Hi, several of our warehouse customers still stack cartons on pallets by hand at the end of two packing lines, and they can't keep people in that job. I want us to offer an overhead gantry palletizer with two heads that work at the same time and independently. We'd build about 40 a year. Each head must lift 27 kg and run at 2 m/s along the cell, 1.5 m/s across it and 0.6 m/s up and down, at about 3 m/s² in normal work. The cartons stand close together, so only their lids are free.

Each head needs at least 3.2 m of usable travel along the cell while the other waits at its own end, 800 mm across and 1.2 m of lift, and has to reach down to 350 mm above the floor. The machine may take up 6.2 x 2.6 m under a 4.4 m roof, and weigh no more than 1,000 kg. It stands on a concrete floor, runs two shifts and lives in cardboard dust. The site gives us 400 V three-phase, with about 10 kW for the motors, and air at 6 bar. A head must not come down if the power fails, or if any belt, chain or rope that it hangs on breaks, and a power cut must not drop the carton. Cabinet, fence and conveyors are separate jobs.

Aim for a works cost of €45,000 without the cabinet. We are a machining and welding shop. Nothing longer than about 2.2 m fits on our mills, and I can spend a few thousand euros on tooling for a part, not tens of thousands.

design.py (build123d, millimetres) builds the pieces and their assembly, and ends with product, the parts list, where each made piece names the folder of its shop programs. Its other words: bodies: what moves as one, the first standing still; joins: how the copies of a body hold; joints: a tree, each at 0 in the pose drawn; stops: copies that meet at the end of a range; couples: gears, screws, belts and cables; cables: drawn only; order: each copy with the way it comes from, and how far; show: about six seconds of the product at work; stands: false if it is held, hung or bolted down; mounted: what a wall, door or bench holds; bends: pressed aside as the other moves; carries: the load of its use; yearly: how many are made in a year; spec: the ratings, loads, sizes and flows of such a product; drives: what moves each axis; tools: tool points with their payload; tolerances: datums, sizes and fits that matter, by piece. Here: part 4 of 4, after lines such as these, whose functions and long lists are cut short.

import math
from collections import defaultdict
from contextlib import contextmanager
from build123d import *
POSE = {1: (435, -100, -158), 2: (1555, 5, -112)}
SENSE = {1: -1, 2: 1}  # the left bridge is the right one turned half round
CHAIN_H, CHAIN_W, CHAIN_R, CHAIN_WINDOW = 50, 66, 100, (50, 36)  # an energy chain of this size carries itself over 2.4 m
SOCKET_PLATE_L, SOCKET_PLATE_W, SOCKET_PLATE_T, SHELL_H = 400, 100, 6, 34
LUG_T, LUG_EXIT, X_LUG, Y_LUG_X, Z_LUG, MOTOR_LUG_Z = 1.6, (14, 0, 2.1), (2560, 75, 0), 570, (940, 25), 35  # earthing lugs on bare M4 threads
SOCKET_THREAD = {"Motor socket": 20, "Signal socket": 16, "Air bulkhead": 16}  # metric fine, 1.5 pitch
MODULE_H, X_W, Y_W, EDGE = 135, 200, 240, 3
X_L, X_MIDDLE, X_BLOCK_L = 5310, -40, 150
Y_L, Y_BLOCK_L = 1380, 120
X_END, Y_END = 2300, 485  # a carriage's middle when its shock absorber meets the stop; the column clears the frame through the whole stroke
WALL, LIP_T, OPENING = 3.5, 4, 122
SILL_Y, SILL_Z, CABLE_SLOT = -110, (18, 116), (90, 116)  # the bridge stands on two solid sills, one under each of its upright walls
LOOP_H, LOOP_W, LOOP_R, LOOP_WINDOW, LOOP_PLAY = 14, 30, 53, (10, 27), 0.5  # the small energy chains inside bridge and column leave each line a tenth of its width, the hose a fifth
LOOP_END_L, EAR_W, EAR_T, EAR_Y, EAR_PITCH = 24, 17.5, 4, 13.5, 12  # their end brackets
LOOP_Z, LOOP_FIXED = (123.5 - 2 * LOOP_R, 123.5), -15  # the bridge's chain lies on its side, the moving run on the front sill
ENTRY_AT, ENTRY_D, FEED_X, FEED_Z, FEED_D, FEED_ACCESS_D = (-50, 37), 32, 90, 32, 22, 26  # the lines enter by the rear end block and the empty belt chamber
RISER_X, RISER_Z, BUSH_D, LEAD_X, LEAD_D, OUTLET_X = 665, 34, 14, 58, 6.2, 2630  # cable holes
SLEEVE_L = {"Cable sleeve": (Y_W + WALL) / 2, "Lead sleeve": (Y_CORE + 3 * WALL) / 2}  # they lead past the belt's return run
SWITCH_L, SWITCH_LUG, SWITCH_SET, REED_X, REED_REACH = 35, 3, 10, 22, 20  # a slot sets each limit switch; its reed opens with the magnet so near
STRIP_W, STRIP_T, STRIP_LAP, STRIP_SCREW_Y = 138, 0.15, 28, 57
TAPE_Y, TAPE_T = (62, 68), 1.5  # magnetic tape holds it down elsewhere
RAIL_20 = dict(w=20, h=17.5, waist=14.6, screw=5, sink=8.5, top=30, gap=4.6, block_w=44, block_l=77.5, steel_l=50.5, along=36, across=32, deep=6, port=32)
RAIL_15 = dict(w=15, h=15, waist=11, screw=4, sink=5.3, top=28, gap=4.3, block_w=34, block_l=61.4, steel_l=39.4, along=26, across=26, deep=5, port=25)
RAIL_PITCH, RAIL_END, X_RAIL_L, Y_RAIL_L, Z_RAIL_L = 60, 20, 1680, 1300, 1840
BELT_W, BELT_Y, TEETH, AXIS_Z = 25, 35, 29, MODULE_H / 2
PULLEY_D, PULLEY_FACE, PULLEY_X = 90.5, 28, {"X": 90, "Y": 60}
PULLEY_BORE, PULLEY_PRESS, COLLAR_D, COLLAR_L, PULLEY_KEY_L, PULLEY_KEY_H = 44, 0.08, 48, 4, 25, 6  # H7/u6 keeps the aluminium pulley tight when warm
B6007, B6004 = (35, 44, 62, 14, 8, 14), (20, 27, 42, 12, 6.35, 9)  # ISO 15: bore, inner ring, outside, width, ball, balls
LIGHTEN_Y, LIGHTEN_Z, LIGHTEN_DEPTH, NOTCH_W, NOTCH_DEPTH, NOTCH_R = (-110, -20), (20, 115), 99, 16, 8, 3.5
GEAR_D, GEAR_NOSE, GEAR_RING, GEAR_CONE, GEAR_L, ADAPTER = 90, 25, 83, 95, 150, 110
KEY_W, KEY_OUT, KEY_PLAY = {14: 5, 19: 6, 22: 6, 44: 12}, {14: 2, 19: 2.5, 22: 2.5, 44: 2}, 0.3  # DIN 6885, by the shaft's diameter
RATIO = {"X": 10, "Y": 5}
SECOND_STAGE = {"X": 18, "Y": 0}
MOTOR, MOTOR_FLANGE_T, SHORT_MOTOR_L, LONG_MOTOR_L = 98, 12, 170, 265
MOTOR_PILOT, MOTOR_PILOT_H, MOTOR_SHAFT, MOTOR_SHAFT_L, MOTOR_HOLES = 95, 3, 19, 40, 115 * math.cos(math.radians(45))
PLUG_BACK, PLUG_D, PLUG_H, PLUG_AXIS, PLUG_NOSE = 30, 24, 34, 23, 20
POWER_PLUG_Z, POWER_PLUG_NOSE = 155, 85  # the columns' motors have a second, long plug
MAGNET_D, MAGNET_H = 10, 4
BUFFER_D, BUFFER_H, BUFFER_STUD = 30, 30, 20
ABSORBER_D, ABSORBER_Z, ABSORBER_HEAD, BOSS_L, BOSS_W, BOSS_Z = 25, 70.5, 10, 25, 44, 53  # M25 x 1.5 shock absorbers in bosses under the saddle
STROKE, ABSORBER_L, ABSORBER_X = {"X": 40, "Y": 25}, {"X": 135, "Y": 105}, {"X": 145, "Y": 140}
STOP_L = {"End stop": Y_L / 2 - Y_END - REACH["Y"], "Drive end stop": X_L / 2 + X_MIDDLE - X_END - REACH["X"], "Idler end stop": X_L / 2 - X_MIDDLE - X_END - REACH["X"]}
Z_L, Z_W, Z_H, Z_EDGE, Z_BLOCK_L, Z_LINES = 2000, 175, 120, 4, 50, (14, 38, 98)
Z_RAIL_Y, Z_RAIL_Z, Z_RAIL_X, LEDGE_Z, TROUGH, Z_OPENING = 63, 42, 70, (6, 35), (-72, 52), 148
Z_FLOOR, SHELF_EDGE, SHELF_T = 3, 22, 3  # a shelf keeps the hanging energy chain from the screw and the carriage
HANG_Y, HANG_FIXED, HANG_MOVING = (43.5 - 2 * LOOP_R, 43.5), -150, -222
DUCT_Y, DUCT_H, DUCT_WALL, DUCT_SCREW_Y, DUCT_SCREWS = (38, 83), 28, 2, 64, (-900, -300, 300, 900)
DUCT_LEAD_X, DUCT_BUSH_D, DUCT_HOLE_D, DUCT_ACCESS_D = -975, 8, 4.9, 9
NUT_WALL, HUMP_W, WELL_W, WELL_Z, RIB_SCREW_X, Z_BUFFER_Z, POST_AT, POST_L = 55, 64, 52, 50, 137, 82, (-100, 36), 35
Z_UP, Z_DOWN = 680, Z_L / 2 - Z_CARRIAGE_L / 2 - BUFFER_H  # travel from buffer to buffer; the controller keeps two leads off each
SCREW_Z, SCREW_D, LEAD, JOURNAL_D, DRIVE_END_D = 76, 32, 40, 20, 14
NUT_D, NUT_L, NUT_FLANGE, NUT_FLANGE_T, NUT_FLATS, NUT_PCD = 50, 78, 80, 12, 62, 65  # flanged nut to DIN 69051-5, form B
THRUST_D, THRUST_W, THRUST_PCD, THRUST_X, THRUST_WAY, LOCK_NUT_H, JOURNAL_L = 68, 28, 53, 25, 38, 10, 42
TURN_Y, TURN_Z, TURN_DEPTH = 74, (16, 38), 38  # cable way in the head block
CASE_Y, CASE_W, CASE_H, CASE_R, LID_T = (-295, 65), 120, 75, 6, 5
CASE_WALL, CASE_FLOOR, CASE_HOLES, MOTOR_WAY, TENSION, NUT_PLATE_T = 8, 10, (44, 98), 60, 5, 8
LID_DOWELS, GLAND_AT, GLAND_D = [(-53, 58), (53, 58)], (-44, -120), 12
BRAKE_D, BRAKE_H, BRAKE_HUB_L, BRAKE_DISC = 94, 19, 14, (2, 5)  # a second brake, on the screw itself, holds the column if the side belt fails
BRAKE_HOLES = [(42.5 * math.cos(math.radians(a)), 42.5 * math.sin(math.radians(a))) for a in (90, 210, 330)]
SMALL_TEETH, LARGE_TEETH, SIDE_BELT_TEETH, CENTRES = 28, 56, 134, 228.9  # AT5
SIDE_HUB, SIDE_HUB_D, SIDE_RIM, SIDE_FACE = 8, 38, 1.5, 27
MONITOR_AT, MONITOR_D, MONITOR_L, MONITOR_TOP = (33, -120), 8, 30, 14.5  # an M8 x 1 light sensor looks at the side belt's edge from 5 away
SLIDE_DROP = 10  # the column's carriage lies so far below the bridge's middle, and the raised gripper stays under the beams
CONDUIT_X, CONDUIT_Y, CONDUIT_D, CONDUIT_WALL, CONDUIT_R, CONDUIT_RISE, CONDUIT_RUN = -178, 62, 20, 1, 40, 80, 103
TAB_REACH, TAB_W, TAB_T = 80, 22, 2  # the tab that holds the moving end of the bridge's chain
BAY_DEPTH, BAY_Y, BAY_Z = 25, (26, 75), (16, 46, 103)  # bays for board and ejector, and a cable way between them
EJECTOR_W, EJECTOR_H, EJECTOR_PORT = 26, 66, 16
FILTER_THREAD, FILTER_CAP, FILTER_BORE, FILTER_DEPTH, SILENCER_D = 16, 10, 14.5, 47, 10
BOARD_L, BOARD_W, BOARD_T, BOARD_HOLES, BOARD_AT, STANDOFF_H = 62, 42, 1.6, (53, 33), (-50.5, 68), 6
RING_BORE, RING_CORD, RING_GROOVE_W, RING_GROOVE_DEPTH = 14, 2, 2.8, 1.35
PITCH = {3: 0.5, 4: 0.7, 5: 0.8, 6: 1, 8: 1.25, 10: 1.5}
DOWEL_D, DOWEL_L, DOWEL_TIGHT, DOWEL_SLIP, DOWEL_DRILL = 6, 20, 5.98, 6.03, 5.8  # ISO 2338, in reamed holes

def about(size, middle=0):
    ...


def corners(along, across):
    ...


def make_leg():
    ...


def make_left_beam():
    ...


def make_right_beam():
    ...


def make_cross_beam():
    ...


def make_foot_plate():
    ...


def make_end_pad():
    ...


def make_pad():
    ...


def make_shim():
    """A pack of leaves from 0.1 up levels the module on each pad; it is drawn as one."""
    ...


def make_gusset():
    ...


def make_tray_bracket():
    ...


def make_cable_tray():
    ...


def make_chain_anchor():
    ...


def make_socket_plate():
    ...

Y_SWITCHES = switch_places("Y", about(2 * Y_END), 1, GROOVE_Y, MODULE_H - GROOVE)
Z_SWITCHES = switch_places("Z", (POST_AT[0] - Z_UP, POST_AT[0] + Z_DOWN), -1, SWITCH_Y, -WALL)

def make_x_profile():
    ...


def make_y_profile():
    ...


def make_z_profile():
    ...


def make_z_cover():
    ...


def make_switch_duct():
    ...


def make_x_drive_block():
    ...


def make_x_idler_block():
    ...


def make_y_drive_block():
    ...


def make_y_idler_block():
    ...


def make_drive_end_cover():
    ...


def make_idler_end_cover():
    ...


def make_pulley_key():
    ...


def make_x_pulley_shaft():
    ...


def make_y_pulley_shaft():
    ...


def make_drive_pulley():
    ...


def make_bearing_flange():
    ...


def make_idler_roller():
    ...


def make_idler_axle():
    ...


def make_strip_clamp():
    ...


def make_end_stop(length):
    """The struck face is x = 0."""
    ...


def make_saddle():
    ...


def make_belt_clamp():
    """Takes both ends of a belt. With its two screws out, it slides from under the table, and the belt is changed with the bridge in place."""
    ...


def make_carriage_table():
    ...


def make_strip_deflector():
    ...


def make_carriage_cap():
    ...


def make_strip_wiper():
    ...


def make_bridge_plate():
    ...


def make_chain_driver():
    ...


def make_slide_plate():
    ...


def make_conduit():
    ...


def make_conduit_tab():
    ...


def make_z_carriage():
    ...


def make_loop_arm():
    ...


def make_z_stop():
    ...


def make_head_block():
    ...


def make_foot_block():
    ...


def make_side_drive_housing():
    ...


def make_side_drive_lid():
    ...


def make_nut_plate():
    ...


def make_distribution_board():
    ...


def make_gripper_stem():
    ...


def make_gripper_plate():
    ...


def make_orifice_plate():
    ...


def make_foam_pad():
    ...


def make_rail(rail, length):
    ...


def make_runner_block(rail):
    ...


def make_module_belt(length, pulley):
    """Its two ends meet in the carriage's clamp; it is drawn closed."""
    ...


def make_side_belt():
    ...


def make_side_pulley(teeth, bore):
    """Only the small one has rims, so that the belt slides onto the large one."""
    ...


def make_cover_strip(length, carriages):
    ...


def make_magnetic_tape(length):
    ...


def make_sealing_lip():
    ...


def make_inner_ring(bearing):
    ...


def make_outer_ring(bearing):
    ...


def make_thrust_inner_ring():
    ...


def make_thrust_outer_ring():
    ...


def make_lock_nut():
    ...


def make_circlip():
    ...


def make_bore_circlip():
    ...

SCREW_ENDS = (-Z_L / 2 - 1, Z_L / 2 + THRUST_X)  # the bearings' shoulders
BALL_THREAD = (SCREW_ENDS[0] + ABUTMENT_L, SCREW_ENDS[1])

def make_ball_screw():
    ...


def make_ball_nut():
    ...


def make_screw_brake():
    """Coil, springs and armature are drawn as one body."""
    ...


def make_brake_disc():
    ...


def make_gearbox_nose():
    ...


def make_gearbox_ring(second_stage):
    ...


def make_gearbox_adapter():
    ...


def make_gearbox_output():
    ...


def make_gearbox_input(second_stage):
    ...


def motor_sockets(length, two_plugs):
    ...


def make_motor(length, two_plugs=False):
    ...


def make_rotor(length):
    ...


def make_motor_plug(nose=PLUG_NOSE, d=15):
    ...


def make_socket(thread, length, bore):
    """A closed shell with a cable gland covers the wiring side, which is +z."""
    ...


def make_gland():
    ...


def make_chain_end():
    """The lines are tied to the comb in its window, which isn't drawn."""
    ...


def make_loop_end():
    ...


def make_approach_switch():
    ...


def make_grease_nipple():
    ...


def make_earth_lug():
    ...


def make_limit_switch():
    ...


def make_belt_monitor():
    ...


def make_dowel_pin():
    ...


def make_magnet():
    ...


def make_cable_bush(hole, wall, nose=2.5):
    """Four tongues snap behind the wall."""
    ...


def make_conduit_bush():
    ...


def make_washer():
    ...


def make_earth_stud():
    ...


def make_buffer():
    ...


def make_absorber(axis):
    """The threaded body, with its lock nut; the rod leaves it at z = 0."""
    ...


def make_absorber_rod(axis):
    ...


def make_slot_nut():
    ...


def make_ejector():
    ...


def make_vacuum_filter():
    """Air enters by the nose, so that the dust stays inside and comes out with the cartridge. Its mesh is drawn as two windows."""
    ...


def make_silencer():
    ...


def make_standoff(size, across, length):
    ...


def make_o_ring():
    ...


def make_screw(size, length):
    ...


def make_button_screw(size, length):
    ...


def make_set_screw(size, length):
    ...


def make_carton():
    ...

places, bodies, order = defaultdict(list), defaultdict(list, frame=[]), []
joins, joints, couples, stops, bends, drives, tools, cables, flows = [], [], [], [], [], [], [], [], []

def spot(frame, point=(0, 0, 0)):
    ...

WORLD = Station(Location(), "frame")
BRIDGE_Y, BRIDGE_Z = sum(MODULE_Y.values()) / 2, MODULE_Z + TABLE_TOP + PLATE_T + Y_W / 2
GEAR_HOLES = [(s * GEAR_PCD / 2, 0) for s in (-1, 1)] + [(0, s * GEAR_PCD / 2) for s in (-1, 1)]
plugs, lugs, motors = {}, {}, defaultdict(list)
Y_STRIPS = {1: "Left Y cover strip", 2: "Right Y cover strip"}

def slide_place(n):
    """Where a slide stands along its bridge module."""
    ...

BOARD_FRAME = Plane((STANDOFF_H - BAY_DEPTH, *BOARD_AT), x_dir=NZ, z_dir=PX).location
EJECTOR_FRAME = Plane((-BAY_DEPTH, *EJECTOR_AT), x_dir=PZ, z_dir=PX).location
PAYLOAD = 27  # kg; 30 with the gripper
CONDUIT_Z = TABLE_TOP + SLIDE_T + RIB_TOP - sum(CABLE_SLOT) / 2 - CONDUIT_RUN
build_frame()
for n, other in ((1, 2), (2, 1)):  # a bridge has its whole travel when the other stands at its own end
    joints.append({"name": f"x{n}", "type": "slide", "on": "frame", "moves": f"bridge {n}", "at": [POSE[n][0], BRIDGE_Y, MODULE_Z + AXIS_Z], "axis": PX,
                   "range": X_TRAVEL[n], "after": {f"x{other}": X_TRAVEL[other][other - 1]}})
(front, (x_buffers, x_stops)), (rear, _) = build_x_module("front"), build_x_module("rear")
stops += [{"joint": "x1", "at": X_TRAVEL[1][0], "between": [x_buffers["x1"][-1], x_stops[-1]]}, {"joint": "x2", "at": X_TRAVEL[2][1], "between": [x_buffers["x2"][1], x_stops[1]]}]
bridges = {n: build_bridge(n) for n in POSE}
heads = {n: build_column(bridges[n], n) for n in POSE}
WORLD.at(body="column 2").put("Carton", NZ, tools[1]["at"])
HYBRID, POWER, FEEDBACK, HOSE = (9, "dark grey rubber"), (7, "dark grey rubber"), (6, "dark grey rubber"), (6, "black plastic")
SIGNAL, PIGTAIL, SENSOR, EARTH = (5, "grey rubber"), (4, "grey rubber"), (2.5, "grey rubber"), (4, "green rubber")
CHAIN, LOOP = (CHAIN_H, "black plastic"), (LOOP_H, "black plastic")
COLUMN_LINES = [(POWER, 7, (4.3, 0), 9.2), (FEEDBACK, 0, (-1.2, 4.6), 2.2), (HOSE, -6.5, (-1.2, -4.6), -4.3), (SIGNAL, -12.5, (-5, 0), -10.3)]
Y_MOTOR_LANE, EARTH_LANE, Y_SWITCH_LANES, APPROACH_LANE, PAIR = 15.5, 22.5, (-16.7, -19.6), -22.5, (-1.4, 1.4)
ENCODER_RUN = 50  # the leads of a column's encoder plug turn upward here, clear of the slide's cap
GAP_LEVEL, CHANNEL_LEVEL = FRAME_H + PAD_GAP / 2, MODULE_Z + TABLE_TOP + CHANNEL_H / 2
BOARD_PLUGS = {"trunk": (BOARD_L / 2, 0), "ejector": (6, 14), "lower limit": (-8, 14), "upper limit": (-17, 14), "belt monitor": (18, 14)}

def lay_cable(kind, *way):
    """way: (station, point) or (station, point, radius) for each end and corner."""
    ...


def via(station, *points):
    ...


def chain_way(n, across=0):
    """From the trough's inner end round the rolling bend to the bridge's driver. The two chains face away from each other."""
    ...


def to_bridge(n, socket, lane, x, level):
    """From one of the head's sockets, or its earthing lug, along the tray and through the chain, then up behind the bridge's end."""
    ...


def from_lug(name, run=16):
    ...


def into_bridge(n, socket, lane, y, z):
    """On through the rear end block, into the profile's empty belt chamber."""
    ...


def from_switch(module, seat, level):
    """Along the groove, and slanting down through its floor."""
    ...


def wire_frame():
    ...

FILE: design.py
def wire_bridge(n):
    module, sense, plug, riding = bridges[n], SENSE[n], plugs[f"y{n}"], WORLD.at(body=f"bridge {n}")
    lay_cable(CHAIN, *chain_way(n))
    if n == 1:
        lay_cable(HYBRID, *into_bridge(n, 4, Y_MOTOR_LANE, ENTRY_AT[0] - 9, ENTRY_AT[1]),
                  *via(module, (200 - RISER_X, -58, 9), (RISER_X - 200, -58, 9), (RISER_X, -50, RISER_Z), (RISER_X, Y_W, RISER_Z)), *via(plug, (0, 0, -60), (0, 0, 0)))
    else:
        x, y, _ = spot(plug.frame)
        lay_cable(HYBRID, *to_bridge(n, 4, Y_MOTOR_LANE, x, BRIDGE_Z), (riding, (x, y, BRIDGE_Z + Y_W / 2)), (plug, (0, 0, 0)))
        x, _, z = spot(plugs["approach"].frame)
        lay_cable(SENSOR, *to_bridge(n, 5, APPROACH_LANE, x, z), (plugs["approach"], (0, 0, 0)))
    for seat, lane, apart in zip(Y_SWITCHES, Y_SWITCH_LANES, PAIR):
        x, y = FEED_X + apart, ENTRY_AT[0] + 5 + apart
        lay_cable(SENSOR, *into_bridge(n, 5, lane, y, ENTRY_AT[1] + 9),
                  *via(module, (sense * (Y_L / 2 + 10), y + 15, RISER_Z), (x, y + 15, RISER_Z), (x, 95, RISER_Z), (seat[0] + 2 * LEAD_X, 95, RISER_Z)), *from_switch(module, seat, 110)[::-1])
    under = CHANNEL_LEVEL - BRIDGE_Z
    lay_cable(EARTH, *to_bridge(n, None, EARTH_LANE, POSE[n][0], CHANNEL_LEVEL), (module, (sense * Y_LUG_X, under, AXIS_Z)), *from_lug(n)[::-1])

def wire_column(n):
    module, (slide, column) = bridges[n], heads[n]
    head, foot = column.at(Pos(Z_L / 2, 0, 0)), column.at(Pos(-Z_L / 2, 0, 0))
    board, ejector, encoder, top = foot.at(BOARD_FRAME), foot.at(EJECTOR_FRAME), plugs[f"z{n} encoder"], TURN_DEPTH - 10
    moving, slot = slide_place(n) + CONDUIT_Y - TAB_REACH, CONDUIT_Z + CONDUIT_RUN
    bend = moving - (slide_place(n) + Y_END + STROKE["Y"] + LOOP_END_L) / 2 - LOOP_R
    bottom = HANG_MOVING - (POSE[n][2] + Z_UP + BUFFER_H / 2 + LOOP_END_L) / 2 - LOOP_R
    lying, hanging, half = SILL_Y + (LOOP_W + LOOP_PLAY) / 2, Z_FLOOR + LOOP_PLAY + LOOP_W / 2, LOOP_END_L / 2
    lay_cable(LOOP, (module, (LOOP_FIXED - half, lying, LOOP_Z[0])), *[(module, (bend, lying, level), LOOP_R) for level in LOOP_Z], (module.at(body=slide.body), (moving - half, lying, LOOP_Z[1])))
    lay_cable(LOOP, (column, (HANG_FIXED - half, HANG_Y[0], hanging)), *[(column, (bottom, leg, hanging), LOOP_R) for leg in HANG_Y], (slide, (HANG_MOVING - half, HANG_Y[1], hanging)))
    plug_side, between = SCREW_Z + SENSE[n] * (MOTOR / 2 + PLUG_AXIS), -150
    for socket, (kind, lane, (up, across), place) in enumerate(COLUMN_LINES):
        y, z, side, feed = lying + place, hanging + place, CONDUIT_Y + up, FEED_Z + across
        way = [*into_bridge(n, socket, lane, ENTRY_AT[0] + 4 + up, feed + 2),
               *via(module, (FEED_X + SENSE[n] * 200, -32 + up, feed), (FEED_X + up, -32 + up, feed), (FEED_X + up, y, feed), (LOOP_FIXED + 30, y, LOOP_Z[0])),
               *[(module, (bend, y, level), LOOP_R) for level in LOOP_Z], (module.at(body=slide.body), (moving + 20, y, LOOP_Z[1])),
               (slide, (SILL_Y + SLIDE_DROP + 23 + up, side, slot - across)), (slide, (CONDUIT_X + across, side, slot - across), CONDUIT_R - across),
               *via(slide, (CONDUIT_X + across, side, CONDUIT_Z - 13), (CONDUIT_X - place, HANG_Y[1], 62), (CONDUIT_X - place, HANG_Y[1], z)),
               *[(column, (bottom, leg, z), LOOP_R) for leg in HANG_Y[::-1]]]
        if kind is POWER:
            way += [*via(head, (top, HANG_Y[0], z), (top, between + 30, z), (top, between - 20, plug_side), (top, -CENTRES, plug_side)), (plugs[f"z{n}"], (0, 0, 0))]
        elif kind is FEEDBACK:
            way += [*via(head, (top, HANG_Y[0], z), (top, between, z)), *via(encoder, (0, -ENCODER_RUN, PLUG_AXIS), (0, -PLUG_NOSE, PLUG_AXIS))]
        else:
            level = z + 13.5
            way += [(column, (HANG_FIXED + 100, HANG_Y[0], z)), (column, (HANG_FIXED + 400, -45, level)), (head, (top, -45, level)), (head, (top, 60, level))]
            if kind is HOSE:
                way += [(foot, (EJECTOR_PORT - BAY_DEPTH, 60, level)), (ejector, (-EJECTOR_W / 2 - 1, 0, EJECTOR_PORT))]
            else:
                way += [*via(foot, (-15, 60, level), (-15, BOARD_AT[0], 20)), (board, (*BOARD_PLUGS["trunk"], 4))]
        lay_cable(kind, *way)

    def to_board(name, y, z, depth):
        """Along the foot block's cable way, and over the board to its plug."""
        return [*via(foot, (-depth, y, z), (-depth, 20, z), (-depth, -31, 36)), *via(board, *[(*BOARD_PLUGS[name], height) for height in (BAY_DEPTH - STANDOFF_H - depth, BOARD_T)])]

    for (x, y, z), name, apart, level in zip(Z_SWITCHES, ("lower limit", "upper limit"), PAIR, (-12, -16)):
        hole = DUCT_SCREW_Y + apart
        lay_cable(SENSOR, *via(column, (x - SWITCH_L, y, z - SWITCH_LUG), (x - LEAD_X, y, z - SWITCH_LUG), (x - 2 * LEAD_X, y, level), (DUCT_LEAD_X + 40, y, level), (DUCT_LEAD_X, hole, level), (DUCT_LEAD_X, hole, 18.5)),
                  *to_board(name, hole, 18.5, 4 + apart))
    y, z = MONITOR_AT[1], SCREW_Z - MONITOR_AT[0]
    lay_cable(SENSOR, *via(head, (Z_BLOCK_L + MONITOR_TOP - MONITOR_L, y, z), (14, y, z), (14, -95, 35), (14, 0, 35), (14, 68, 28)), *to_board("belt monitor", 68, 28, 8))
    valves = EJECTOR_H - 10
    lay_cable(PIGTAIL, (ejector, (0, 10, valves)), *via(foot, *[(valves - BAY_DEPTH, y, 54) for y in (15, -20)]), *via(board, *[(*BOARD_PLUGS["ejector"], z) for z in (valves - STANDOFF_H, BOARD_T)]))
    coil = CASE_H - BRAKE_H / 2
    lay_cable(PIGTAIL, *via(plugs[f"z{n} brake"], (0, -BRAKE_D / 2, coil), (0, -BRAKE_D / 2 - 15, coil), (*GLAND_AT, coil), (*GLAND_AT, -60)), *via(encoder, (0, -ENCODER_RUN, PLUG_AXIS + 5), (0, -PLUG_NOSE, PLUG_AXIS + 5)))
    lay_cable(EARTH, *from_lug(("motor", n), 45), *from_lug(("column", n))[::-1])


wire_frame()
for n in POSE:
    wire_bridge(n)
    wire_column(n)


def copies(piece, shape):
    return [place * shape for place in places[piece]]


if __name__ == "__main__":
    assembly = Compound(children=[
        *copies("Leg", make_leg()),  # Leg
        *copies("Left beam", make_left_beam()),  # Left beam
        *copies("Right beam", make_right_beam()),  # Right beam
        *copies("Cross beam", make_cross_beam()),  # Cross beam
        *copies("Foot plate", make_foot_plate()),  # Foot plate
        *copies("End pad", make_end_pad()),  # End pad
        *copies("Pad", make_pad()),  # Pad
        *copies("Shim", make_shim()),  # Shim
        *copies("Gusset", make_gusset()),  # Gusset
        *copies("Tray bracket", make_tray_bracket()),  # Tray bracket
        *copies("Cable tray", make_cable_tray()),  # Cable tray
        *copies("Chain anchor", make_chain_anchor()),  # Chain anchor
        *copies("Socket plate", make_socket_plate()),  # Socket plate
        *copies("X profile", make_x_profile()),  # X profile
        *copies("Y profile", make_y_profile()),  # Y profile
        *copies("X cover strip", make_cover_strip(X_L, [POSE[n][0] - X_MIDDLE for n in POSE])),  # X cover strip
        *copies("Left Y cover strip", make_cover_strip(Y_L, [slide_place(1)])),  # Left Y cover strip
        *copies("Right Y cover strip", make_cover_strip(Y_L, [slide_place(2)])),  # Right Y cover strip
        *copies("Z profile", make_z_profile()),  # Z profile
        *copies("Z cover", make_z_cover()),  # Z cover
        *copies("Switch duct", make_switch_duct()),  # Switch duct
        *copies("X drive block", make_x_drive_block()),  # X drive block
        *copies("X idler block", make_x_idler_block()),  # X idler block
        *copies("Y drive block", make_y_drive_block()),  # Y drive block
        *copies("Y idler block", make_y_idler_block()),  # Y idler block
        *copies("Drive end cover", make_drive_end_cover()),  # Drive end cover
        *copies("Idler end cover", make_idler_end_cover()),  # Idler end cover
        *copies("X pulley shaft", make_x_pulley_shaft()),  # X pulley shaft
        *copies("Y pulley shaft", make_y_pulley_shaft()),  # Y pulley shaft
        *copies("Bearing flange", make_bearing_flange()),  # Bearing flange
        *copies("Idler roller", make_idler_roller()),  # Idler roller
        *copies("Idler axle", make_idler_axle()),  # Idler axle
        *copies("Strip clamp", make_strip_clamp()),  # Strip clamp
        *copies("End stop", make_end_stop(STOP_L["End stop"])),  # End stop
        *copies("Drive end stop", make_end_stop(STOP_L["Drive end stop"])),  # Drive end stop
        *copies("Idler end stop", make_end_stop(STOP_L["Idler end stop"])),  # Idler end stop
        *copies("Saddle", make_saddle()),  # Saddle
        *copies("Belt clamp", make_belt_clamp()),  # Belt clamp
        *copies("Carriage table", make_carriage_table()),  # Carriage table
        *copies("Strip deflector", make_strip_deflector()),  # Strip deflector
        *copies("Carriage cap", make_carriage_cap()),  # Carriage cap
        *copies("Strip wiper", make_strip_wiper()),  # Strip wiper
        *copies("Bridge plate", make_bridge_plate()),  # Bridge plate
        *copies("Chain driver", make_chain_driver()),  # Chain driver
        *copies("Slide plate", make_slide_plate()),  # Slide plate
        *copies("Conduit", make_conduit()),  # Conduit
        *copies("Conduit tab", make_conduit_tab()),  # Conduit tab
        *copies("Z carriage", make_z_carriage()),  # Z carriage
        *copies("Loop arm", make_loop_arm()),  # Loop arm
        *copies("Z stop", make_z_stop()),  # Z stop
        *copies("Head block", make_head_block()),  # Head block
        *copies("Foot block", make_foot_block()),  # Foot block
        *copies("Side drive housing", make_side_drive_housing()),  # Side drive housing
        *copies("Side drive lid", make_side_drive_lid()),  # Side drive lid
        *copies("Nut plate", make_nut_plate()),  # Nut plate
        *copies("Distribution board", make_distribution_board()),  # Distribution board
        *copies("Gripper stem", make_gripper_stem()),  # Gripper stem
        *copies("Gripper plate", make_gripper_plate()),  # Gripper plate
        *copies("Orifice plate", make_orifice_plate()),  # Orifice plate
        *copies("Foam pad", make_foam_pad()),  # Foam pad
        *copies("X rail", make_rail(RAIL_20, X_RAIL_L)),  # X rail
        *copies("X runner block", make_runner_block(RAIL_20)),  # X runner block
        *copies("Y rail", make_rail(RAIL_20, Y_RAIL_L)),  # Y rail
        *copies("Y runner block", make_runner_block(RAIL_20)),  # Y runner block
        *copies("Z rail", make_rail(RAIL_15, Z_RAIL_L)),  # Z rail
        *copies("Z runner block", make_runner_block(RAIL_15)),  # Z runner block
        *copies("X belt", make_module_belt(X_L, PULLEY_X["X"])),  # X belt
        *copies("Y belt", make_module_belt(Y_L, PULLEY_X["Y"])),  # Y belt
        *copies("Side belt", make_side_belt()),  # Side belt
        *copies("Drive pulley", make_drive_pulley()),  # Drive pulley
        *copies("Pulley key", make_pulley_key()),  # Pulley key
        *copies("Screw pulley", make_side_pulley(LARGE_TEETH, DRIVE_END_D)),  # Screw pulley
        *copies("Motor pulley", make_side_pulley(SMALL_TEETH, MOTOR_SHAFT)),  # Motor pulley
        *copies("X magnetic tape", make_magnetic_tape(X_L)),  # X magnetic tape
        *copies("Y magnetic tape", make_magnetic_tape(Y_L)),  # Y magnetic tape
        *copies("Sealing lip", make_sealing_lip()),  # Sealing lip
        *copies("Bearing 6007 inner ring", make_inner_ring(B6007)),  # Bearing 6007 inner ring
        *copies("Bearing 6007 outer ring", make_outer_ring(B6007)),  # Bearing 6007 outer ring
        *copies("Bearing 6004 inner ring", make_inner_ring(B6004)),  # Bearing 6004 inner ring
        *copies("Bearing 6004 outer ring", make_outer_ring(B6004)),  # Bearing 6004 outer ring
        *copies("Bearing 2068 inner ring", make_thrust_inner_ring()),  # Bearing 2068 inner ring
        *copies("Bearing 2068 outer ring", make_thrust_outer_ring()),  # Bearing 2068 outer ring
        *copies("X gearbox nose", make_gearbox_nose()),  # X gearbox nose
        *copies("X gearbox ring", make_gearbox_ring(SECOND_STAGE["X"])),  # X gearbox ring
        *copies("X gearbox adapter", make_gearbox_adapter()),  # X gearbox adapter
        *copies("X gearbox output", make_gearbox_output()),  # X gearbox output
        *copies("X gearbox input", make_gearbox_input(SECOND_STAGE["X"])),  # X gearbox input
        *copies("Y gearbox nose", make_gearbox_nose()),  # Y gearbox nose
        *copies("Y gearbox ring", make_gearbox_ring(SECOND_STAGE["Y"])),  # Y gearbox ring
        *copies("Y gearbox adapter", make_gearbox_adapter()),  # Y gearbox adapter
        *copies("Y gearbox output", make_gearbox_output()),  # Y gearbox output
        *copies("Y gearbox input", make_gearbox_input(SECOND_STAGE["Y"])),  # Y gearbox input
        *copies("X motor", make_motor(SHORT_MOTOR_L)),  # X motor
        *copies("X motor rotor", make_rotor(SHORT_MOTOR_L)),  # X motor rotor
        *copies("Y motor", make_motor(LONG_MOTOR_L)),  # Y motor
        *copies("Y motor rotor", make_rotor(LONG_MOTOR_L)),  # Y motor rotor
        *copies("Z motor", make_motor(LONG_MOTOR_L, two_plugs=True)),  # Z motor
        *copies("Z motor rotor", make_rotor(LONG_MOTOR_L)),  # Z motor rotor
        *copies("Screw brake", make_screw_brake()),  # Screw brake
        *copies("Screw brake disc", make_brake_disc()),  # Screw brake disc
        *copies("Brake gland", make_gland()),  # Brake gland
        *copies("Lock nut", make_lock_nut()),  # Lock nut
        *copies("Circlip", make_circlip()),  # Circlip
        *copies("Bore circlip", make_bore_circlip()),  # Bore circlip
        *copies("Conduit bush", make_conduit_bush()),  # Conduit bush
        *copies("Washer", make_washer()),  # Washer
        *copies("Earth stud", make_earth_stud()),  # Earth stud
        *copies("Earth lug", make_earth_lug()),  # Earth lug
        *copies("Ball screw", make_ball_screw()),  # Ball screw
        *copies("Ball nut", make_ball_nut()),  # Ball nut
        *copies("Motor plug", make_motor_plug()),  # Motor plug
        *copies("Power plug", make_motor_plug(POWER_PLUG_NOSE, 20)),  # Power plug
        *copies("Encoder plug", make_motor_plug()),  # Encoder plug
        *copies("Limit switch", make_limit_switch()),  # Limit switch
        *copies("Approach switch", make_approach_switch()),  # Approach switch
        *copies("Belt monitor", make_belt_monitor()),  # Belt monitor
        *copies("Dowel pin", make_dowel_pin()),  # Dowel pin
        *copies("Magnet", make_magnet()),  # Magnet
        *copies("Buffer", make_buffer()),  # Buffer
        *copies("X shock absorber", make_absorber("X")),  # X shock absorber
        *copies("X shock absorber rod", make_absorber_rod("X")),  # X shock absorber rod
        *copies("Y shock absorber", make_absorber("Y")),  # Y shock absorber
        *copies("Y shock absorber rod", make_absorber_rod("Y")),  # Y shock absorber rod
        *copies("Grease nipple", make_grease_nipple()),  # Grease nipple
        *copies("Slot nut", make_slot_nut()),  # Slot nut
        *copies("Ejector", make_ejector()),  # Ejector
        *copies("Vacuum filter", make_vacuum_filter()),  # Vacuum filter
        *copies("Silencer", make_silencer()),  # Silencer
        *copies("O-ring", make_o_ring()),  # O-ring
        *copies("Motor socket", make_socket(SOCKET_THREAD["Motor socket"], 20, 15)),  # Motor socket
        *copies("Signal socket", make_socket(SOCKET_THREAD["Signal socket"], 14, 12)),  # Signal socket
        *copies("Air bulkhead", make_socket(SOCKET_THREAD["Air bulkhead"], 16, 6)),  # Air bulkhead
        *copies("Standoff M3x6", make_standoff(3, 5.5, STANDOFF_H)),  # Standoff M3x6
        *copies("Standoff M5x35", make_standoff(5, 8, POST_L)),  # Standoff M5x35
        *copies("Entry bush", make_cable_bush(ENTRY_D, Y_BLOCK_L - LIGHTEN_DEPTH)),  # Entry bush
        *copies("Large cable bush", make_cable_bush(FEED_D, WALL)),  # Large cable bush
        *copies("Small cable bush", make_cable_bush(BUSH_D, WALL)),  # Small cable bush
        *copies("Lead bush", make_cable_bush(DUCT_BUSH_D, LEDGE_Z[0])),  # Lead bush
        *copies("Chain end", make_chain_end()),  # Chain end
        *copies("Loop end", make_loop_end()),  # Loop end
        *copies("Cable sleeve", make_cable_bush(BUSH_D, SLEEVE_L["Cable sleeve"])),  # Cable sleeve
        *copies("Lead sleeve", make_cable_bush(BUSH_D, SLEEVE_L["Lead sleeve"])),  # Lead sleeve
        *copies("Screw M3x6", make_screw(3, 6)),  # Screw M3x6
        *copies("Screw M4x8", make_screw(4, 8)),  # Screw M4x8
        *copies("Screw M4x16", make_screw(4, 16)),  # Screw M4x16
        *copies("Screw M5x16", make_screw(5, 16)),  # Screw M5x16
        *copies("Screw M5x20", make_screw(5, 20)),  # Screw M5x20
        *copies("Screw M6x25", make_screw(6, 25)),  # Screw M6x25
        *copies("Screw M6x40", make_screw(6, 40)),  # Screw M6x40
        *copies("Screw M6x55", make_screw(6, 55)),  # Screw M6x55
        *copies("Screw M6x65", make_screw(6, 65)),  # Screw M6x65
        *copies("Screw M6x70", make_screw(6, 70)),  # Screw M6x70
        *copies("Screw M8x25", make_screw(8, 25)),  # Screw M8x25
        *copies("Screw M8x30", make_screw(8, 30)),  # Screw M8x30
        *copies("Screw M8x40", make_screw(8, 40)),  # Screw M8x40
        *copies("Screw M8x20, thread lock", make_screw(8, 20)),  # Screw M8x20, thread lock
        *copies("Screw M4x25, thread lock", make_screw(4, 25)),  # Screw M4x25, thread lock
        *copies("Screw M3x6, thread lock", make_screw(3, 6)),  # Screw M3x6, thread lock
        *copies("Screw M3x8, thread lock", make_screw(3, 8)),  # Screw M3x8, thread lock
        *copies("Screw M3x16, thread lock", make_screw(3, 16)),  # Screw M3x16, thread lock
        *copies("Screw M5x60, thread lock", make_screw(5, 60)),  # Screw M5x60, thread lock
        *copies("Driver screw M5x16, thread lock", make_screw(5, 16)),  # Driver screw M5x16, thread lock
        *copies("Button screw M4x8, thread lock", make_button_screw(4, 8)),  # Button screw M4x8, thread lock
        *copies("Button screw M4x10, thread lock", make_button_screw(4, 10)),  # Button screw M4x10, thread lock
        *copies("Button screw M4x12, thread lock", make_button_screw(4, 12)),  # Button screw M4x12, thread lock
        *copies("Button screw M8x25, thread lock", make_button_screw(8, 25)),  # Button screw M8x25, thread lock
        *copies("Set screw M4x8, thread lock", make_set_screw(4, 8)),  # Set screw M4x8, thread lock
        *copies("Set screw M6x12, thread lock", make_set_screw(6, 12)),  # Set screw M6x12, thread lock
        *copies("Carton", make_carton()),  # Carton
    ])


# ---------------------------------------------------------------- product


def made(material, finish, *names):
    return {name: {"folder": name.lower().replace(" ", "_"), "material": material, "finish": finish} for name in names}


def unit(name, material, finish, grams, threads=(), **more):
    return {"bought": name, "material": material, "finish": finish, "grams": grams, **({"threads": list(threads)} if threads else {}), **more}


def thread(male, d, start, end, at=(0, 0), pitch=None):
    return {"male": male, "d": d, "pitch": pitch or PITCH[d], "from": [*at, start], "to": [*at, end]}


def guide(axis, rail, length, kilonewtons, grams_a_metre, block_grams):
    name = f"profile rail and carriage {rail['w']}, standard, {length} long, {kilonewtons} kN"
    holes = [thread(False, rail["screw"], rail["top"], rail["top"] - rail["deep"], at) for at in corners(rail["along"], rail["across"])]
    return {f"{axis} rail": unit(name, "bearing steel", "ground steel", round(grams_a_metre * length / 1000)),
            f"{axis} runner block": unit(name, "bearing steel", "ground steel", block_grams, holes)}


def gearbox(axis):
    name = f"planetary gearbox size 90, ratio {RATIO[axis]}:1, 45 N m, 90 N m peak, with motor adapter and clamp hub"
    return {f"{axis} gearbox nose": unit(name, "aluminium", BLACK if axis == "X" else "aluminium", 400, [thread(False, 6, 0, 12, at) for at in GEAR_HOLES]),
            f"{axis} gearbox ring": unit(name, "steel", "blackened steel", 1000 + 17 * SECOND_STAGE[axis]),
            f"{axis} gearbox adapter": unit(name, "aluminium", "aluminium", 1100, [thread(False, 8, GEAR_L, GEAR_CONE, at) for at in corners(MOTOR_HOLES, MOTOR_HOLES)]),
            f"{axis} gearbox output": unit(name, "steel", "bright steel", 1100),
            f"{axis} gearbox input": unit(name, "steel", "bright steel", 400 + 2 * SECOND_STAGE[axis])}


def servo(axis, length, rating, case_grams, rotor_grams):
    name = f"AC servo motor 98 square, 400 V, {rating}, multi-turn absolute encoder, thermal protector in the winding"
    threads = [{"male": True, "d": 17, "pitch": 1, "from": [x, y, z], "to": [x + 12, y, z]} for x, y, z in motor_sockets(length, axis == "Z")]
    threads += [{"male": False, "d": 4, "pitch": PITCH[4], "from": [MOTOR / 2, 0, MOTOR_LUG_Z], "to": [MOTOR / 2 - 8, 0, MOTOR_LUG_Z]}] * (axis == "Z")
    return {f"{axis} motor": unit(name, "aluminium", "black paint", case_grams, threads), f"{axis} motor rotor": unit(name, "steel", "bright steel", rotor_grams)}


def absorber(axis, grams):
    """A loaded bridge at full speed and peak force brings 285 J to each of its two, a slide 165 J to its one."""
    name = f"hydraulic shock absorber M25 x 1.5, stroke {STROKE[axis]}, 230 J a stroke, 400 J in an emergency, with lock nut and striker cap"
    return {f"{axis} shock absorber": unit(name, "steel", "blackened steel", grams, [thread(True, ABSORBER_D, 0, -ABSORBER_L[axis], pitch=1.5)]), f"{axis} shock absorber rod": unit(name, "steel", "bright steel", 45)}


def side_pulley(teeth, bore, grams):
    hole = {"male": False, "d": 4, "pitch": PITCH[4], "from": [SIDE_HUB_D / 2, 0, SIDE_HUB / 2], "to": [bore / 2 + KEY_OUT[bore] + KEY_PLAY, 0, SIDE_HUB / 2]}
    return unit(f"timing pulley AT5, {teeth} teeth, 25 mm belt, bore {bore} H7, keyway", "aluminium", "aluminium", grams, [hole])


BEARING_6007 = "ball bearing 6007-2RS, 35 x 62 x 14, 16 kN"
BEARING_6004 = "ball bearing 6004-2RS C3, 20 x 42 x 12, 9.9 kN"  # in the idlers both rings are pressed
BEARING_2068 = "double-row angular-contact thrust ball bearing 20 x 68 x 28, bolted, preloaded, 26 kN"
BALL_SCREW = f"ball screw and nut {SCREW_D} x {LEAD}, rolled, class 7, thread {BALL_THREAD[1] - BALL_THREAD[0]:.0f} long, 14 kN"
BRAKE = "slim spring-applied holding brake 94 x 19, 12 N m, 24 V 20 W, bore 14 with keyway"  # the loaded column asks 5.3 N m
BLACK = "black anodised"

pieces = {
    **made("mild steel S235", "#b4bcc4 paint", "Leg", "Left beam", "Right beam", "Cross beam", "Foot plate", "End pad", "Pad", "Gusset", "Tray bracket", "Cable tray", "Chain anchor", "Socket plate"),
    **made("aluminium 6063-T6", "anodised aluminium", "X profile", "Y profile", "Z profile", "Z cover", "Switch duct"),  # the X profile comes anodised from the extruder
    **made("aluminium 6061-T6", BLACK, "X drive block", "X idler block", "Y drive block", "Y idler block", "Drive end cover", "Idler end cover", "Bearing flange", "Strip clamp", "Head block", "Foot block", "Side drive housing", "Side drive lid"),
    **made("aluminium 6061-T6", "anodised aluminium", "Idler roller", *STOP_L, "Loop arm", "Saddle", "Carriage table", "Bridge plate", "Slide plate", "Z carriage", "Z stop", "Gripper stem", "Gripper plate", "Orifice plate"),
    **made("steel C45", "blackened steel", "X pulley shaft", "Y pulley shaft", "Idler axle"),
    **made("mild steel S235", "zinc steel", "Belt clamp", "Chain driver", "Nut plate"),
    **made("stainless steel 304", "stainless steel", "Conduit", "Conduit tab", "Shim"),
    **made("acetal (POM)", "light grey plastic", "Strip deflector", "Carriage cap"),
    **made("felt", "light grey felt", "Strip wiper"),
    **made("foam", "light grey foam", "Foam pad"),
    **made("FR4", "green plastic", "Distribution board"),
    **guide("X", RAIL_20, X_RAIL_L, 17.8, 2210, 300),
    **guide("Y", RAIL_20, Y_RAIL_L, 17.8, 2210, 300),
    **guide("Z", RAIL_15, Z_RAIL_L, 11.4, 1450, 180),
    **gearbox("X"),
    **gearbox("Y"),
    **absorber("X", 330),
    **absorber("Y", 250),
    **servo("X", SHORT_MOTOR_L, "2.7 N m, 8 N m peak, 4500 rpm, 1270 W", 2800, 1200),
    **servo("Y", LONG_MOTOR_L, "4 N m, 15 N m peak, 3000 rpm, 1250 W", 4200, 2200),
    **servo("Z", LONG_MOTOR_L, "4 N m, 15 N m peak, 3000 rpm, 1250 W, spring-applied brake 24 V 10 N m", 4800, 2200),
    "X belt": unit("timing belt AT10, 25 wide, polyurethane with steel cords, open, 11190 long", "rubber", "black rubber", 1750, flexible=True),  # a tooth short: stretched to its place, it has 950 N of its 1,500 N of pretension
    "Y belt": unit("timing belt AT10, 25 wide, polyurethane with steel cords, open, 3280 long", "rubber", "black rubber", 510, flexible=True),
    "Side belt": unit("timing belt AT5, 25 wide, endless, 670 long, 134 teeth", "rubber", "black rubber", 55, flexible=True),
    "Screw pulley": side_pulley(LARGE_TEETH, DRIVE_END_D, 480),
    "Motor pulley": side_pulley(SMALL_TEETH, MOTOR_SHAFT, 120),
    "Drive pulley": unit(f"timing pulley AT10, {TEETH} teeth, 25 mm belt, bore {PULLEY_BORE} H7, keyway", "aluminium", "aluminium", 330),
    "Pulley key": unit(f"parallel key DIN 6885-3 A 12 x {PULLEY_KEY_H} x {PULLEY_KEY_L}", "steel", "bright steel", 13),
    "Screw brake": unit(BRAKE, "steel", "zinc steel", 780, [thread(False, 4, BRAKE_H, BRAKE_H - 10, at) for at in BRAKE_HOLES]),
    "Screw brake disc": unit(BRAKE, "steel", "grey steel", 90),
    **{name: unit(f"stainless cover strip {STRIP_W} x {STRIP_T}, hard rolled, from coil with rounded edges, {length + 2 * STRIP_LAP} long, its ends punched", "stainless spring steel 301", "stainless steel", grams, flexible=True)
       for name, length, grams in (("X cover strip", X_L, 880), *[(strip, Y_L, 235) for strip in Y_STRIPS.values()])},
    **{f"{axis} magnetic tape": unit(f"self-adhesive magnetic tape 6 x {TAPE_T}, {length} long", "rubber", "black rubber", round(0.032 * length)) for axis, length in (("X", X_L), ("Y", Y_L))},
    "Sealing lip": unit("polyurethane sealing strip 26 x 1, from coil", "TPU", "dark grey rubber", 60, flexible=True),
    "Bearing 6007 inner ring": unit(BEARING_6007, "bearing steel", "ground steel", 75),
    "Bearing 6007 outer ring": unit(BEARING_6007, "bearing steel", "ground steel", 85),
    "Bearing 6004 inner ring": unit(BEARING_6004, "bearing steel", "ground steel", 29),
    "Bearing 6004 outer ring": unit(BEARING_6004, "bearing steel", "ground steel", 38),
    "Bearing 2068 inner ring": unit(BEARING_2068, "bearing steel", "ground steel", 120),
    "Bearing 2068 outer ring": unit(BEARING_2068, "bearing steel", "ground steel", 490),
    "Lock nut": unit("slotted lock nut M20x1, self-locking", "steel", "blackened steel", 35, [thread(False, JOURNAL_D, 0, LOCK_NUT_H, pitch=1)]),
    "Circlip": unit("shaft circlip DIN 471 20 x 1.2", "spring steel", "blackened steel", 1.4, flexible=True),
    "Bore circlip": unit("bore circlip DIN 472 42 x 1.75", "spring steel", "blackened steel", 5.4, flexible=True),
    "Washer": unit("heavy washer DIN 7349 8.4 x 21 x 4", "steel", "zinc steel", 9),
    "Earth stud": unit("earthing stud M6, with serrated washers and nut", "brass", "brass", 14, [thread(True, 6, 0, SOCKET_PLATE_T + 1)]),
    "Earth lug": unit("bare ring terminal 2.5 mm2, M4", "copper, tinned", "tin", 1.2),
    "Ball screw": unit(BALL_SCREW, "bearing steel", "bright steel", 11900, [thread(True, SCREW_D, *BALL_THREAD, pitch=LEAD), thread(True, JOURNAL_D, SCREW_ENDS[1] + THRUST_W - 2, SCREW_ENDS[1] + JOURNAL_L, pitch=1)]),

    "Ball nut": unit(BALL_SCREW, "bearing steel", "grey steel", 935, [thread(False, SCREW_D, -NUT_L, NUT_FLANGE_T, pitch=LEAD)]),
    "Motor plug": unit("angled hybrid servo plug M17, keyed, wired after the cable is drawn in, 630 V 14 A", "zinc", "black paint", 60, [thread(False, 17, 0, 13, pitch=1)]),
    "Power plug": unit("angled servo power plug M17 with long shielded shell, keyed, wired after the cable is drawn in, 630 V 14 A", "zinc", "black paint", 110, [thread(False, 17, 0, 13, pitch=1)]),
    "Encoder plug": unit("angled encoder and brake plug M17, keyed, wired after the cable is drawn in, 60 V 3.6 A", "zinc", "black paint", 60, [thread(False, 17, 0, 13, pitch=1)]),
    "Brake gland": unit("cable gland M12 x 1.5", "PA6", "black plastic", 4, [thread(True, GLAND_D, 0, -CASE_FLOOR, pitch=1.5)]),
    "Motor socket": unit("hybrid servo panel socket M17, keyed, with closed back shell and cable gland, IP67, 630 V 14 A", "zinc", "nickel", 70, [thread(True, 20, 0, -SOCKET_PLATE_T - 2, pitch=1.5)]),
    "Signal socket": unit("circular connector M12 A, 8 pins, panel, with closed back shell and cable gland, IP67, 30 V 2 A", "brass", "nickel", 45, [thread(True, 16, 0, -SOCKET_PLATE_T - 2, pitch=1.5)]),
    "Air bulkhead": unit("push-in bulkhead fitting M16, 6 mm tube, 10 bar", "brass", "nickel", 45, [thread(True, 16, 0, -SOCKET_PLATE_T - 2, pitch=1.5)]),
    "Limit switch": unit("reed limit switch for a 6.5 groove, with slotted lug and lead, normally closed, 24 V", "PA6", "grey plastic", 3),
    "Approach switch": unit("time-of-flight photoelectric sensor, range 1000, set to 555, normally closed, 24 V, with lead", "PA6", "dark grey plastic", 40),
    "Belt monitor": unit("diffuse photoelectric sensor M8 x 1, 30 long, range 20, 24 V, with lock nut and lead", "brass", "nickel", 12, [thread(True, MONITOR_D, 0, MONITOR_TOP, pitch=1)]),
    "Dowel pin": {"bought": f"ISO2338 {DOWEL_D}x{DOWEL_L}"},
    "Magnet": {"bought": f"MAGNET {MAGNET_D}x{MAGNET_H}"},
    "Standoff M5x35": unit("hexagon standoff M5 x 35, male-female", "brass", "brass", 16, [thread(True, 5, 0, -8), thread(False, 5, POST_L, POST_L - 7)]),
    "Entry bush": unit(f"snap-in wall bush for cables, for a hole of {ENTRY_D}", "PA6", "black plastic", 2.5),
    "Large cable bush": unit(f"snap-in cable bush for a hole of {FEED_D}", "PA6", "black plastic", 0.6),
    "Small cable bush": unit(f"snap-in cable bush for a hole of {BUSH_D}", "PA6", "black plastic", 0.3),
    "Lead bush": unit(f"snap-in cable bush for a hole of {DUCT_BUSH_D}", "PA6", "black plastic", 0.25),
    **{name: unit(f"snap-in wall bush for cables, for a hole of {BUSH_D}, {wall + 3.5:.0f} long", "PA6", "black plastic", round(wall / 22)) for name, wall in SLEEVE_L.items()},
    "Conduit bush": unit(f"end bush for a conduit {CONDUIT_D} x {CONDUIT_WALL}", "PA6", "black plastic", 0.4),
    "Chain end": unit(f"end bracket with strain-relief comb, for an energy chain {CHAIN_W} x {CHAIN_H}, radius {CHAIN_R}", "PA6", "black plastic", 70),
    "Loop end": unit(f"end bracket with strain relief and side flange with brass inserts, for an energy chain {LOOP_W} x {LOOP_H}, radius {LOOP_R}", "PA6", "black plastic", 6,
                     [thread(False, 3, 0, EAR_T, (x, -EAR_Y)) for x in about(EAR_PITCH)]),
    "Grease nipple": unit("funnel grease nipple DIN 3405 A M6", "steel", "blackened steel", 1.8, [thread(True, 6, 0, -5.5)]),
    "Buffer": unit("polyurethane buffer 30 x 30, 90 Shore A, 600 N/mm, M8 stud", "TPU", "black rubber", 40, [thread(True, 8, 0, -BUFFER_STUD)]),
    "Slot nut": unit("T-slot nut for profile, slot 8, M8, steel", "steel", "zinc steel", 11, [thread(False, 8, 0, -6.4)]),
    "Ejector": unit("multi-stage vacuum ejector, 6 bar, with 24 V 1 W valves for suction (open without power) and blow-off, vacuum switch, non-return valve, and sealed vacuum and exhaust ports in its flange", "PA6", "dark grey plastic", 90),
    "Vacuum filter": unit("screw-in vacuum filter cartridge M16 x 1.5, 50 micron, with thread seal", "aluminium", BLACK, 8, [thread(True, FILTER_THREAD, 0, -FILTER_CAP, pitch=1.5)]),
    "Silencer": unit("flat sintered exhaust silencer M10 x 1", "brass", "nickel", 7, [thread(True, SILENCER_D, 0, -7, pitch=1)]),
    "Standoff M3x6": unit("hexagon standoff M3 x 6, male-female", "brass", "brass", 1.4, [thread(True, 3, 0, -6), thread(False, 3, STANDOFF_H, 1)]),
    "O-ring": {"bought": f"ORING {RING_BORE}x{RING_CORD}"},
    **{name: {"bought": f"{standard} {name.split(',')[0].split()[-1]}", "finish": "blackened steel"}
       for name in places for start, standard in (("Screw M", "ISO4762"), ("Driver screw", "ISO4762"), ("Button", "ISO7380"), ("Set screw", "ISO4026")) if name.startswith(start)},
    "Carton": unit("shipping carton 550 x 300 x 230", "card", "#b08a6c paint", 5000, prop=True),
}

# Force at the joint: motor torque x ratio x 0.95 over the pulley's radius; on the columns x 0.9 x 2 pi over the lead. Each bridge has two motors.
# The drives limit the peaks to what the belts bear.
RATINGS = {"x": dict(rated=550, peak=1500, speed=2000, brake=False), "y": dict(rated=410, peak=1500, speed=1500, brake=False), "z": dict(rated=1070, peak=3200, speed=600, brake=True)}
drives += [{"joint": joint, "by": motor, **RATINGS[joint[0]]} for joint in sorted(motors) for motor in motors[joint]]

product = {
    "name": "Twin-bridge overhead palletizing gantry robot",
    "yearly": 40,
    "pieces": pieces,
    "bodies": dict(bodies),
    "joins": joins,  # clamp: the gearbox's own slit hub, whose screw isn't drawn
    "joints": joints,
    "stops": stops,  # toward each other the bridges meet on their shock absorbers, whose whole stroke ends with the caps 10 apart
    "couples": couples,
    "bends": bends,  # ribs and conduit part the lips; deflectors lift the cover strips, which drag the wipers; the other pieces named follow without touching
    "drives": drives,
    "tools": tools,
    # The controller stands in its own cabinet; all lines end at the socket plate behind the rear beam.
    #   400 V three-phase, 25 A, from the cabinet's main switch, fuses and filter: eight servo drives of 12 A peak, one for each motor
    #   24 V, 5 A, from the cabinet's power supply: four brakes of 0.8 A, and 0.3 A for each head's board, valves and switches
    #   earth: 10 mm2 from the cabinet to the frame's stud; 2.5 mm2 from the socket plate to a lug on each long module and bridge, and from each Z motor, which has its earth core, to its column
    #   air, 6 bar, from the service unit: a 6 mm hose to each ejector
    #   four X and two Y motors: one 9 mm hybrid chain cable each (4 x 0.75 mm2 with earth, for 3 A lasting; a pair for the absolute encoder), from its own drive and motor socket
    #   two Z motors: a 7 mm power chain cable (4 x 0.75 mm2 with earth) from its own drive and motor socket, and a 6 mm one for encoder and brakes from a signal socket
    #   Z brakes, one in the motor and one on the screw: side by side on the Z drive's brake output of 2 A, the screw's by a 4 mm lead from the encoder plug; they close without power, and when the belt monitor trips
    #   X and Y limit switches and the approach switch: 2.5 mm leads of two or three cores to the signal sockets, and on to the drives' limit inputs
    #   Z limit switches, belt monitor, vacuum switch, suction and blow-off valves: leads to the distribution board, and its 5 mm trunk of eight cores to the controller's inputs and outputs
    #   stop buttons and light curtains: at the cell's edge, to the cabinet's safety controller, which stops the drives, closes the brakes and removes torque; the vacuum stays on
    "cables": cables,
    "order": order,
    "show": [
        {"move": {"z1": 250, "z2": 250}, "seconds": 0.6},
        {"move": {"x1": -1500, "y1": -300, "x2": 270, "y2": 350}, "seconds": 1.3},
        {"move": {"z1": -220, "z2": -540}, "seconds": 1.4},
        {"move": {"z1": 250, "z2": 100}, "seconds": 1.1},
        {"move": {"x1": -750, "y1": 400, "x2": -300, "y2": -250}, "seconds": 1},
        {"move": {"z1": -280, "z2": -100}, "seconds": 0.9},
    ],
    "carries": [{"on": [f"Gripper plate-{n}"], "newtons": 10 * PAYLOAD} for n in POSE],
    "stands": False,
    "mounted": [f"Foot plate-{k}" for k in (1, 2, 3, 4)],  # the floor anchors belong to the site
    "tolerances": {
        "Side drive housing": {"features": [{"at": [*point, CASE_H - LID_T], "d": DOWEL_TIGHT, "position": 0.02} for point in LID_DOWELS]},
        "Side drive lid": {"features": [{"at": [*point, LID_T / 2], "d": DOWEL_SLIP, "position": 0.06} for point in LID_DOWELS]},
    },
    "spec": {"grams": 770000, "volts": 400, "watts": 10000, "flows": flows},
}
